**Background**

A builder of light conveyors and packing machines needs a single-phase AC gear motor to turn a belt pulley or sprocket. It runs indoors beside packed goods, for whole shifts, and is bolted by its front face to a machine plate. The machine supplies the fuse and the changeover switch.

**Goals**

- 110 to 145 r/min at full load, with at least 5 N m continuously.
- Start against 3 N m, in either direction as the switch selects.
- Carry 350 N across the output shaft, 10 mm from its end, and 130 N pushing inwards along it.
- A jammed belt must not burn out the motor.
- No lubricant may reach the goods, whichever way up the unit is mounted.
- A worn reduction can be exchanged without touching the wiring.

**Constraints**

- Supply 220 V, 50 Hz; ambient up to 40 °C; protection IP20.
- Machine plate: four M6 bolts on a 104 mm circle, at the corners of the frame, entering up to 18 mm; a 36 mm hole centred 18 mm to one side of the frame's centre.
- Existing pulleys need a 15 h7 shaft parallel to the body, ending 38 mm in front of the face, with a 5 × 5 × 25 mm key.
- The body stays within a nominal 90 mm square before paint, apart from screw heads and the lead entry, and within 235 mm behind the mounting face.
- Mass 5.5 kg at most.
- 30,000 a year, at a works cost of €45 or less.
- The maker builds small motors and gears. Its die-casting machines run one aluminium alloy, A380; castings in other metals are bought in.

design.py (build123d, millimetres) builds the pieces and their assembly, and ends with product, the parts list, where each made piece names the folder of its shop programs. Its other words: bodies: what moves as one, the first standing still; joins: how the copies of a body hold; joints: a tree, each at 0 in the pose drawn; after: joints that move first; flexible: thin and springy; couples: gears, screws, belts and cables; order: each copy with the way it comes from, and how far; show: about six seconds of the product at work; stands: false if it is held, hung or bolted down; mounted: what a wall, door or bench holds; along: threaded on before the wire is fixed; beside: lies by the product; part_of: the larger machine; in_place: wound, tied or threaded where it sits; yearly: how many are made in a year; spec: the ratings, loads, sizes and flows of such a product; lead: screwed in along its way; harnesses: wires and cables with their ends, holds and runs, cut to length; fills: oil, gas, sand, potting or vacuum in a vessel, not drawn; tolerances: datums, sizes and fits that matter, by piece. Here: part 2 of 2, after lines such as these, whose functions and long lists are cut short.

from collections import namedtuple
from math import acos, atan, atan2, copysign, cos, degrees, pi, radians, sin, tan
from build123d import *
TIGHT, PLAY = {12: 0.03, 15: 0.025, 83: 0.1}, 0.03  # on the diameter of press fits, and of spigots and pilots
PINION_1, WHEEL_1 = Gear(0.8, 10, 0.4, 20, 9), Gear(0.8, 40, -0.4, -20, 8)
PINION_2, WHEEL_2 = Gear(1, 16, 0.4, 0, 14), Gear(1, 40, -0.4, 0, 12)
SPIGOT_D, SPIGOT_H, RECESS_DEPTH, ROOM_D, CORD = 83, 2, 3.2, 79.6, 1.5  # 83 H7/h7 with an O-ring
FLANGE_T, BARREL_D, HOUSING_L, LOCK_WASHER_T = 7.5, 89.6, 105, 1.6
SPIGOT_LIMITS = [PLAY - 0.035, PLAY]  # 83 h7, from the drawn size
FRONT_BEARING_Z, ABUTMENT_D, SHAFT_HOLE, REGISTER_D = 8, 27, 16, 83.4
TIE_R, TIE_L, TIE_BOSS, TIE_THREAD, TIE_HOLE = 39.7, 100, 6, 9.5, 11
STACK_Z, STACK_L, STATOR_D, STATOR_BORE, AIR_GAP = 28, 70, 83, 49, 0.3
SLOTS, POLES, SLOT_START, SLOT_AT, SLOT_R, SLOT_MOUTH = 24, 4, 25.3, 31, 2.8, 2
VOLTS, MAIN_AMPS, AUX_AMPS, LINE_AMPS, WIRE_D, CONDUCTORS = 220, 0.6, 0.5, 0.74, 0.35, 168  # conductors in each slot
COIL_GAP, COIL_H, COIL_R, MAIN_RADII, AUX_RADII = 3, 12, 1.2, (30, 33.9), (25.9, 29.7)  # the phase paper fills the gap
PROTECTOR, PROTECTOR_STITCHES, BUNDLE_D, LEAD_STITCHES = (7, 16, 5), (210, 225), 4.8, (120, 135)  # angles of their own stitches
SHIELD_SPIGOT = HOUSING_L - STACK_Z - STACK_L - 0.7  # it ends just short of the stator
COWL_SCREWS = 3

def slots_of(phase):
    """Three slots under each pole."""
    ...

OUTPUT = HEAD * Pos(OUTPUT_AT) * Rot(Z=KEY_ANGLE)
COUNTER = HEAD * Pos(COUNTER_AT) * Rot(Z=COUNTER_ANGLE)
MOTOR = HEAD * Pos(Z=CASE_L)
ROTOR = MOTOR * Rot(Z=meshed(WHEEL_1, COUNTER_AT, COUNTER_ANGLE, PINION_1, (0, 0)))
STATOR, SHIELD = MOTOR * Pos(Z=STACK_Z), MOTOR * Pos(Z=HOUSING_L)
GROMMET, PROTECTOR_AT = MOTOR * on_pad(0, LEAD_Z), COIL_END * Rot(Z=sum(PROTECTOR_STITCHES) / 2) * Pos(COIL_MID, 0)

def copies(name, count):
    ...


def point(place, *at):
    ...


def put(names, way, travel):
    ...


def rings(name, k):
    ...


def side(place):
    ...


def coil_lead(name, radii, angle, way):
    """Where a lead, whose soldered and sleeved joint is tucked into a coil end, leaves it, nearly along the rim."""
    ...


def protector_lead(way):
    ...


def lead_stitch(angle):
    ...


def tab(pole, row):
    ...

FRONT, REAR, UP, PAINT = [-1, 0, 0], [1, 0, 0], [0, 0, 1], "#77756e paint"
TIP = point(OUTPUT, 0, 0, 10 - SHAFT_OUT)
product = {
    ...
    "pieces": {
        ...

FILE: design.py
        **{name: {"bought": "polyester lacing tape 1.5 x 0.3", "material": "fabric", "finish": "white plastic"}
           for name in ("Front lacing", "Rear lacing")},
        **{f"{name} bearing {ring}": {"bought": f"BEARING {number}"}
           for name, number in (("Small", 698), ("Output", 6002), ("Rotor", 6201)) for ring in ("inner", "outer")},
        "Output seal": {"bought": "radial shaft seal 15x24x5", "material": "rubber NBR", "finish": "black rubber"},
        "Rotor seal": {"bought": "radial shaft seal 12x22x5", "material": "rubber NBR", "finish": "black rubber"},
        "O-ring": {"bought": "ORING 78x1.5", "material": "rubber NBR"},
        "Shim": {"bought": "shim ring DIN 988 13x19x0.5", "material": "steel"},
        "Rotor shim": {"bought": "shim ring DIN 988 22x32x0.5", "material": "steel"},
        "Support ring": {"bought": "support ring DIN 988 S 12x18x1.2", "material": "spring steel"},
        "Wave washer": {"bought": "bearing preload wave washer 25x31.5x0.5", "material": "spring steel", "flexible": True},
        "Drive key": {"bought": "parallel key 5x5x25, one end round", "material": "steel C45"},
        "Output wheel key": {"bought": "parallel key DIN 6885 A 5x5x14", "material": "steel C45"},
        "First wheel key": {"bought": "parallel key DIN 6885 A 4x4x10", "material": "steel C45"},
        "Dowel": {"bought": "ISO2338 3x10"},
        "Plate screw": {"bought": "ISO10642 M3x10 with locking patch"},
        "Flange screw": {"bought": "ISO4762 M6x55", "finish": "zinc steel"},
        "Lock washer": {"bought": "lock washer DIN 7980 6", "material": "spring steel", "finish": "zinc steel"},
        "Tie screw": {"bought": "motor through-bolt M3x100, pan head", "material": "steel", "finish": "zinc steel",
                      "threads": [{"male": True, "d": 3, "pitch": 0.5, "from": [0, 0, 20 - TIE_L], "to": [0, 0, -TIE_L]}]},
        "Cowl screw": {"bought": "ISO7045 M4x6 with locking patch", "finish": "zinc steel"},
        "Earth screw": {"bought": "ISO7045 M4x8", "finish": "zinc steel"},
        **{name: {"bought": f"serrated washer DIN 6798 A{bore}", "material": "spring steel", "finish": "zinc steel"}
           for name, bore in (("Earth washer", 4.3), ("Tie washer", 3.2))},
        "Fan clip": {"bought": "DIN6799 8"},
        "Grommet": {"bought": "cable grommet, 8.5 mm hole, for a 5 mm bundle", "material": "rubber NBR", "finish": "black rubber"},
        "Thermal protector": {"bought": "thermal protector 250 V 2 A, opens at 120 C, self-holding", "finish": "white plastic", "grams": 3},
        "Capacitor": {"bought": "motor run capacitor 5 uF 450 V", "finish": "black plastic", "grams": 45},
    },
    "bodies": {
        "frame": ["Gear case-1"],
        "rotor": ["Rotor shaft-1", "Rotor core-1", "Rotor cage-1", "Support ring-1", "Fan-1", "Fan clip-1", *copies("Rotor bearing inner", 2)],
        "counter": ["Countershaft-1", "First wheel-1", "First wheel key-1", *copies("Small bearing inner", 2)],
        "output": ["Output shaft-1", "Output wheel-1", "Output wheel key-1", "Drive key-1", "Output bearing inner-1", "Small bearing inner-3"],
    },
    "joins": [
        # The housing is shrunk hot onto the stator; seals and dowels, oversize as sold, are drawn at their nominal size
        *[[name, on, "press"] for on, names in {
            "Gear case-1": ["Output seal-1", *copies("Dowel", 2)],
            "Motor housing-1": ["Stator core-1", "Rotor seal-1"],
            "Rotor shaft-1": ["Rotor core-1", "Fan-1", *copies("Rotor bearing inner", 2)],
            "Countershaft-1": ["First wheel-1", "First wheel key-1", *copies("Small bearing inner", 2)],
            "Output shaft-1": ["Output wheel-1", "Output wheel key-1", "Drive key-1", "Output bearing inner-1", "Small bearing inner-3"],
        }.items() for name in names],
        ["Rotor cage-1", "Rotor core-1", "overmould"],
        # The varnish bonds the wound and laced stator.
        *[[name, "Stator core-1", "glue"] for name in copies("Slot liner", SLOTS) + copies("Slot wedge", SLOTS)],
        ["Main winding-1", "Slot liner-1", "glue"], ["Auxiliary winding-1", "Slot liner-4", "glue"],
        *[[name, "Main winding-1", "glue"] for name in (*copies("Phase paper", 2), "Thermal protector-1", "Front lacing-1", "Rear lacing-1")],
    ],
    "joints": [{"name": name, "type": "hinge", "on": "frame", "moves": name, "at": list(place.position), "axis": REAR}
               for name, place in (("rotor", ROTOR), ("counter", COUNTER), ("output", OUTPUT))],
    "couples": [
        {"follows": "counter", "drive": "rotor", "ratio": -PINION_1.teeth / WHEEL_1.teeth, "between": ["First wheel-1", "Rotor shaft-1"]},
        {"follows": "output", "drive": "counter", "ratio": -PINION_2.teeth / WHEEL_2.teeth, "between": ["Output wheel-1", "Countershaft-1"]},
    ],
    "order": [
        # Each phase is wedged as it is drawn in; then the coil ends are formed, connected, laced and varnished.
        {"group": "stator", "steps": [
            {"put": ["Stator core-1"]}, put(copies("Slot liner", SLOTS), REAR, 80),
            {"put": ["Main winding-1"], "in_place": "wound"}, put([f"Slot wedge-{k + 1}" for k in slots_of(0)], REAR, 95),
            {"put": copies("Phase paper", 2), "in_place": "wound"},
            {"put": ["Auxiliary winding-1"], "in_place": "wound"}, put([f"Slot wedge-{k + 1}" for k in slots_of(1)], REAR, 95),
            put("Thermal protector-1", FRONT, 10), {"put": ["Front lacing-1", "Rear lacing-1"], "in_place": "tied"}]},
        # The cage is cast in the core and the shaft pressed in; the rotor is then sized from its journals and balanced, and takes its bearings.
        {"group": "rotor", "steps": [
            {"put": ["Rotor core-1"]}, put("Rotor cage-1", REAR, 80),  # the melt enters from the rear
            put("Rotor shaft-1", FRONT, 130),
            put(rings("Rotor", 1), FRONT, 40), put("Support ring-1", REAR, 40), put(rings("Rotor", 2), REAR, 40)]},
        {"group": "counter", "steps": [
            {"put": ["Countershaft-1"]}, put("First wheel key-1", side(COUNTER), 10), put("First wheel-1", REAR, 25),
            put(rings("Small", 1), FRONT, 10), put(rings("Small", 2), REAR, 10)]},
        {"group": "output", "steps": [
            {"put": ["Output shaft-1"]}, put("Output wheel key-1", side(OUTPUT), 10), put("Output wheel-1", REAR, 40),
            put(rings("Output", 1), FRONT, 55), put(rings("Small", 3), REAR, 10)]},
        {"group": "gears", "steps": [{"put": ["@output"]}, put("@counter", list((COUNTER.position - OUTPUT.position).normalized()), 25)]},
        # Grease keeps the shims and the wave washer in their seats; a thin fitting cone covers the keyway as it passes the seal.
        {"group": "plate", "steps": [{"put": ["Bearing plate-1"]}, put(["Shim-2", "Shim-3"], FRONT, 10)]},
        {"group": "shield", "steps": [{"put": ["End shield-1"]}, put("Rotor shim-1", FRONT, 30), put("Wave washer-1", FRONT, 30)]},
        {"group": "gearhead", "steps": [
            {"put": ["Gear case-1"]}, put(["Output seal-1", "Shim-1", *copies("Dowel", 2)], REAR, 70), put("@gears", REAR, 105),
            put("@plate", REAR, 15), put(copies("Plate screw", 2), REAR, 15), put("Drive key-1", side(OUTPUT), 10)]},
        {"put": ["Motor housing-1"]}, put("@stator", REAR, 100), put("Grommet-1", UP, 10), put("@rotor", REAR, 130),
        put("Rotor seal-1", FRONT, 30), put("@shield", REAR, 50),
        put(copies("Tie washer", 4), REAR, 30), put(copies("Tie screw", 4), REAR, 105), put("Fan-1", REAR, 20),
        put("Fan clip-1", side(ROTOR * Rot(Z=180)), 50), put("O-ring-1", FRONT, 25),
        {**put("@gearhead", FRONT, 25), "lead": 2 * pi * PINION_1.pitch / tan(radians(PINION_1.helix)), "at": list(MOTOR.position)},
        put(copies("Lock washer", 4), REAR, 140), put(copies("Flange screw", 4), REAR, 195), put("Fan cowl-1", REAR, 45),
        *[put(f"Cowl screw-{k + 1}", side(SHIELD * Rot(Z=90 * k)), 10) for k in range(COWL_SCREWS)],
        put("Earth washer-1", UP, 10), put("Earth screw-1", UP, 10), put("Capacitor-1", UP, 30),
    ],
    # L passes the protector to both windings. The machine's changeover switch puts N on the blue lead, or on the red one to reverse;
    # the other winding then returns through the capacitor. The machine has the fuse, and its earth lug goes under the earth screw,
    # on a spot face that is masked from the paint. Two stitches of the varnished lacing take a pull on the leads.
    "harnesses": [{
        "name": "Motor leads", "after": "@stator",
        "ends": {"main": coil_lead("Main", MAIN_RADII, 186, -1), "aux": coil_lead("Auxiliary", AUX_RADII, 176, -1), "common": protector_lead(-1),
                 "forward tab": tab(1, 1), "main tab": tab(1, -1), "reverse tab": tab(-1, 1), "aux tab": tab(-1, -1),
                 "mains": {"by": "open", "at": [195, 165, 6], "out": FRONT, "row": [0, 1, 0]}},
        "holds": {"outer stitch": lead_stitch(LEAD_STITCHES[0]), "inner stitch": lead_stitch(LEAD_STITCHES[1]),
                  "grommet": {"by": "Grommet-1", "at": point(GROMMET, 0, 0, -2), "along": UP, "after": "Grommet-1"},
                  "sleeve": {"at": [66, 17, 108], "along": [-0.4, 0.9, 0]}, "fork": {"at": [100, 140, 9], "along": REAR}},
        "runs": [*[{"via": [end, length, "inner stitch"], "cover": "white sleeve"} for end, length in (("main", 29), ("aux", 22), ("common", 38))],
                 ["inner stitch", 7.8, "outer stitch", 25, "grommet", 34, [73, 3, 103], "sleeve"],
                 {"via": ["sleeve", 208, [55, 46, 101], [43, 85, 85], [39, 109, 68], [43, 123, 50], [54, 132, 32], [68, 138, 19], "fork"],
                  "cover": "sleeve"},
                 *[{"via": ["fork", length, end], "cover": "sleeve"}
                   for end, length in (("main tab", 49), ("aux tab", 55), ("forward tab", 49), ("reverse tab", 55), ("mains", 99))]],
        "wires": [[net, start, end, f"AWG18 silicone 600 V {colour}", amps] for net, start, end, colour, amps in (
            ("N", "mains.1", "forward tab.1", "blue", LINE_AMPS), ("N", "main tab.1", "main.1", "white", MAIN_AMPS),
            ("AUX", "mains.3", "reverse tab.1", "red", LINE_AMPS), ("AUX", "aux tab.1", "aux.1", "yellow", AUX_AMPS),
            ("L", "common.1", "mains.2", "black", LINE_AMPS))],
    }, {
        "name": "Star point", "after": "Thermal protector-1",
        "ends": {"protector": protector_lead(1), "main": coil_lead("Main", MAIN_RADII, 278, -1), "aux": coil_lead("Auxiliary", AUX_RADII, 300, -1)},
        "runs": [{"via": ["protector", length, end], "cover": "white sleeve"} for end, length in (("main", 26), ("aux", 36))],
        "wires": [["STAR", "protector.1", f"{end}.1", "AWG22 silicone black", MAIN_AMPS] for end in ("main", "aux")],
    }],
    "tolerances": {"Motor housing": {"features": [
        {"at": [STATOR_D / 2, 0, STACK_Z + STACK_L / 2], "size": "JS7"},  # the seat still grips the stator when hot
        {"at": [REGISTER_D / 2, 0, HOUSING_L - SHIELD_SPIGOT / 2], "size": "JS7"},
        {"at": [(SPIGOT_D - PLAY) / 2, 0, -SPIGOT_H / 2], "size": SPIGOT_LIMITS}]}},
    "show": [{"move": {"rotor": 3600}, "seconds": 6, "steady": True}],
    "fills": [{"in": "Gear case-1", "of": "lithium grease", "litres": 0.045}],
    "stands": False, "mounted": ["Gear case-1"], "beside": ["Capacitor-1"], "part_of": "conveyor",
    "spec": {
        "volts": VOLTS, "watts": 90, "ip": 20,  # watts at the rotor; it draws 160
        "mates": [["Output shaft-1", "keyed shaft 15"], ["Gear case-1", "PCD 104"]],
        "work": [{"drive": "rotor", "by": "motor", "out": "output", "travel": 36, "newtons": 5800, "rated": 680}],
        "loads": [{"on": "Output shaft-1", "newtons": 400, "way": [0, 0, -1], "at": TIP},
                  {"on": "Output shaft-1", "newtons": 150, "way": REAR, "at": TIP}, {"joint": "output", "newton_metres": 5.8}],
    },
}
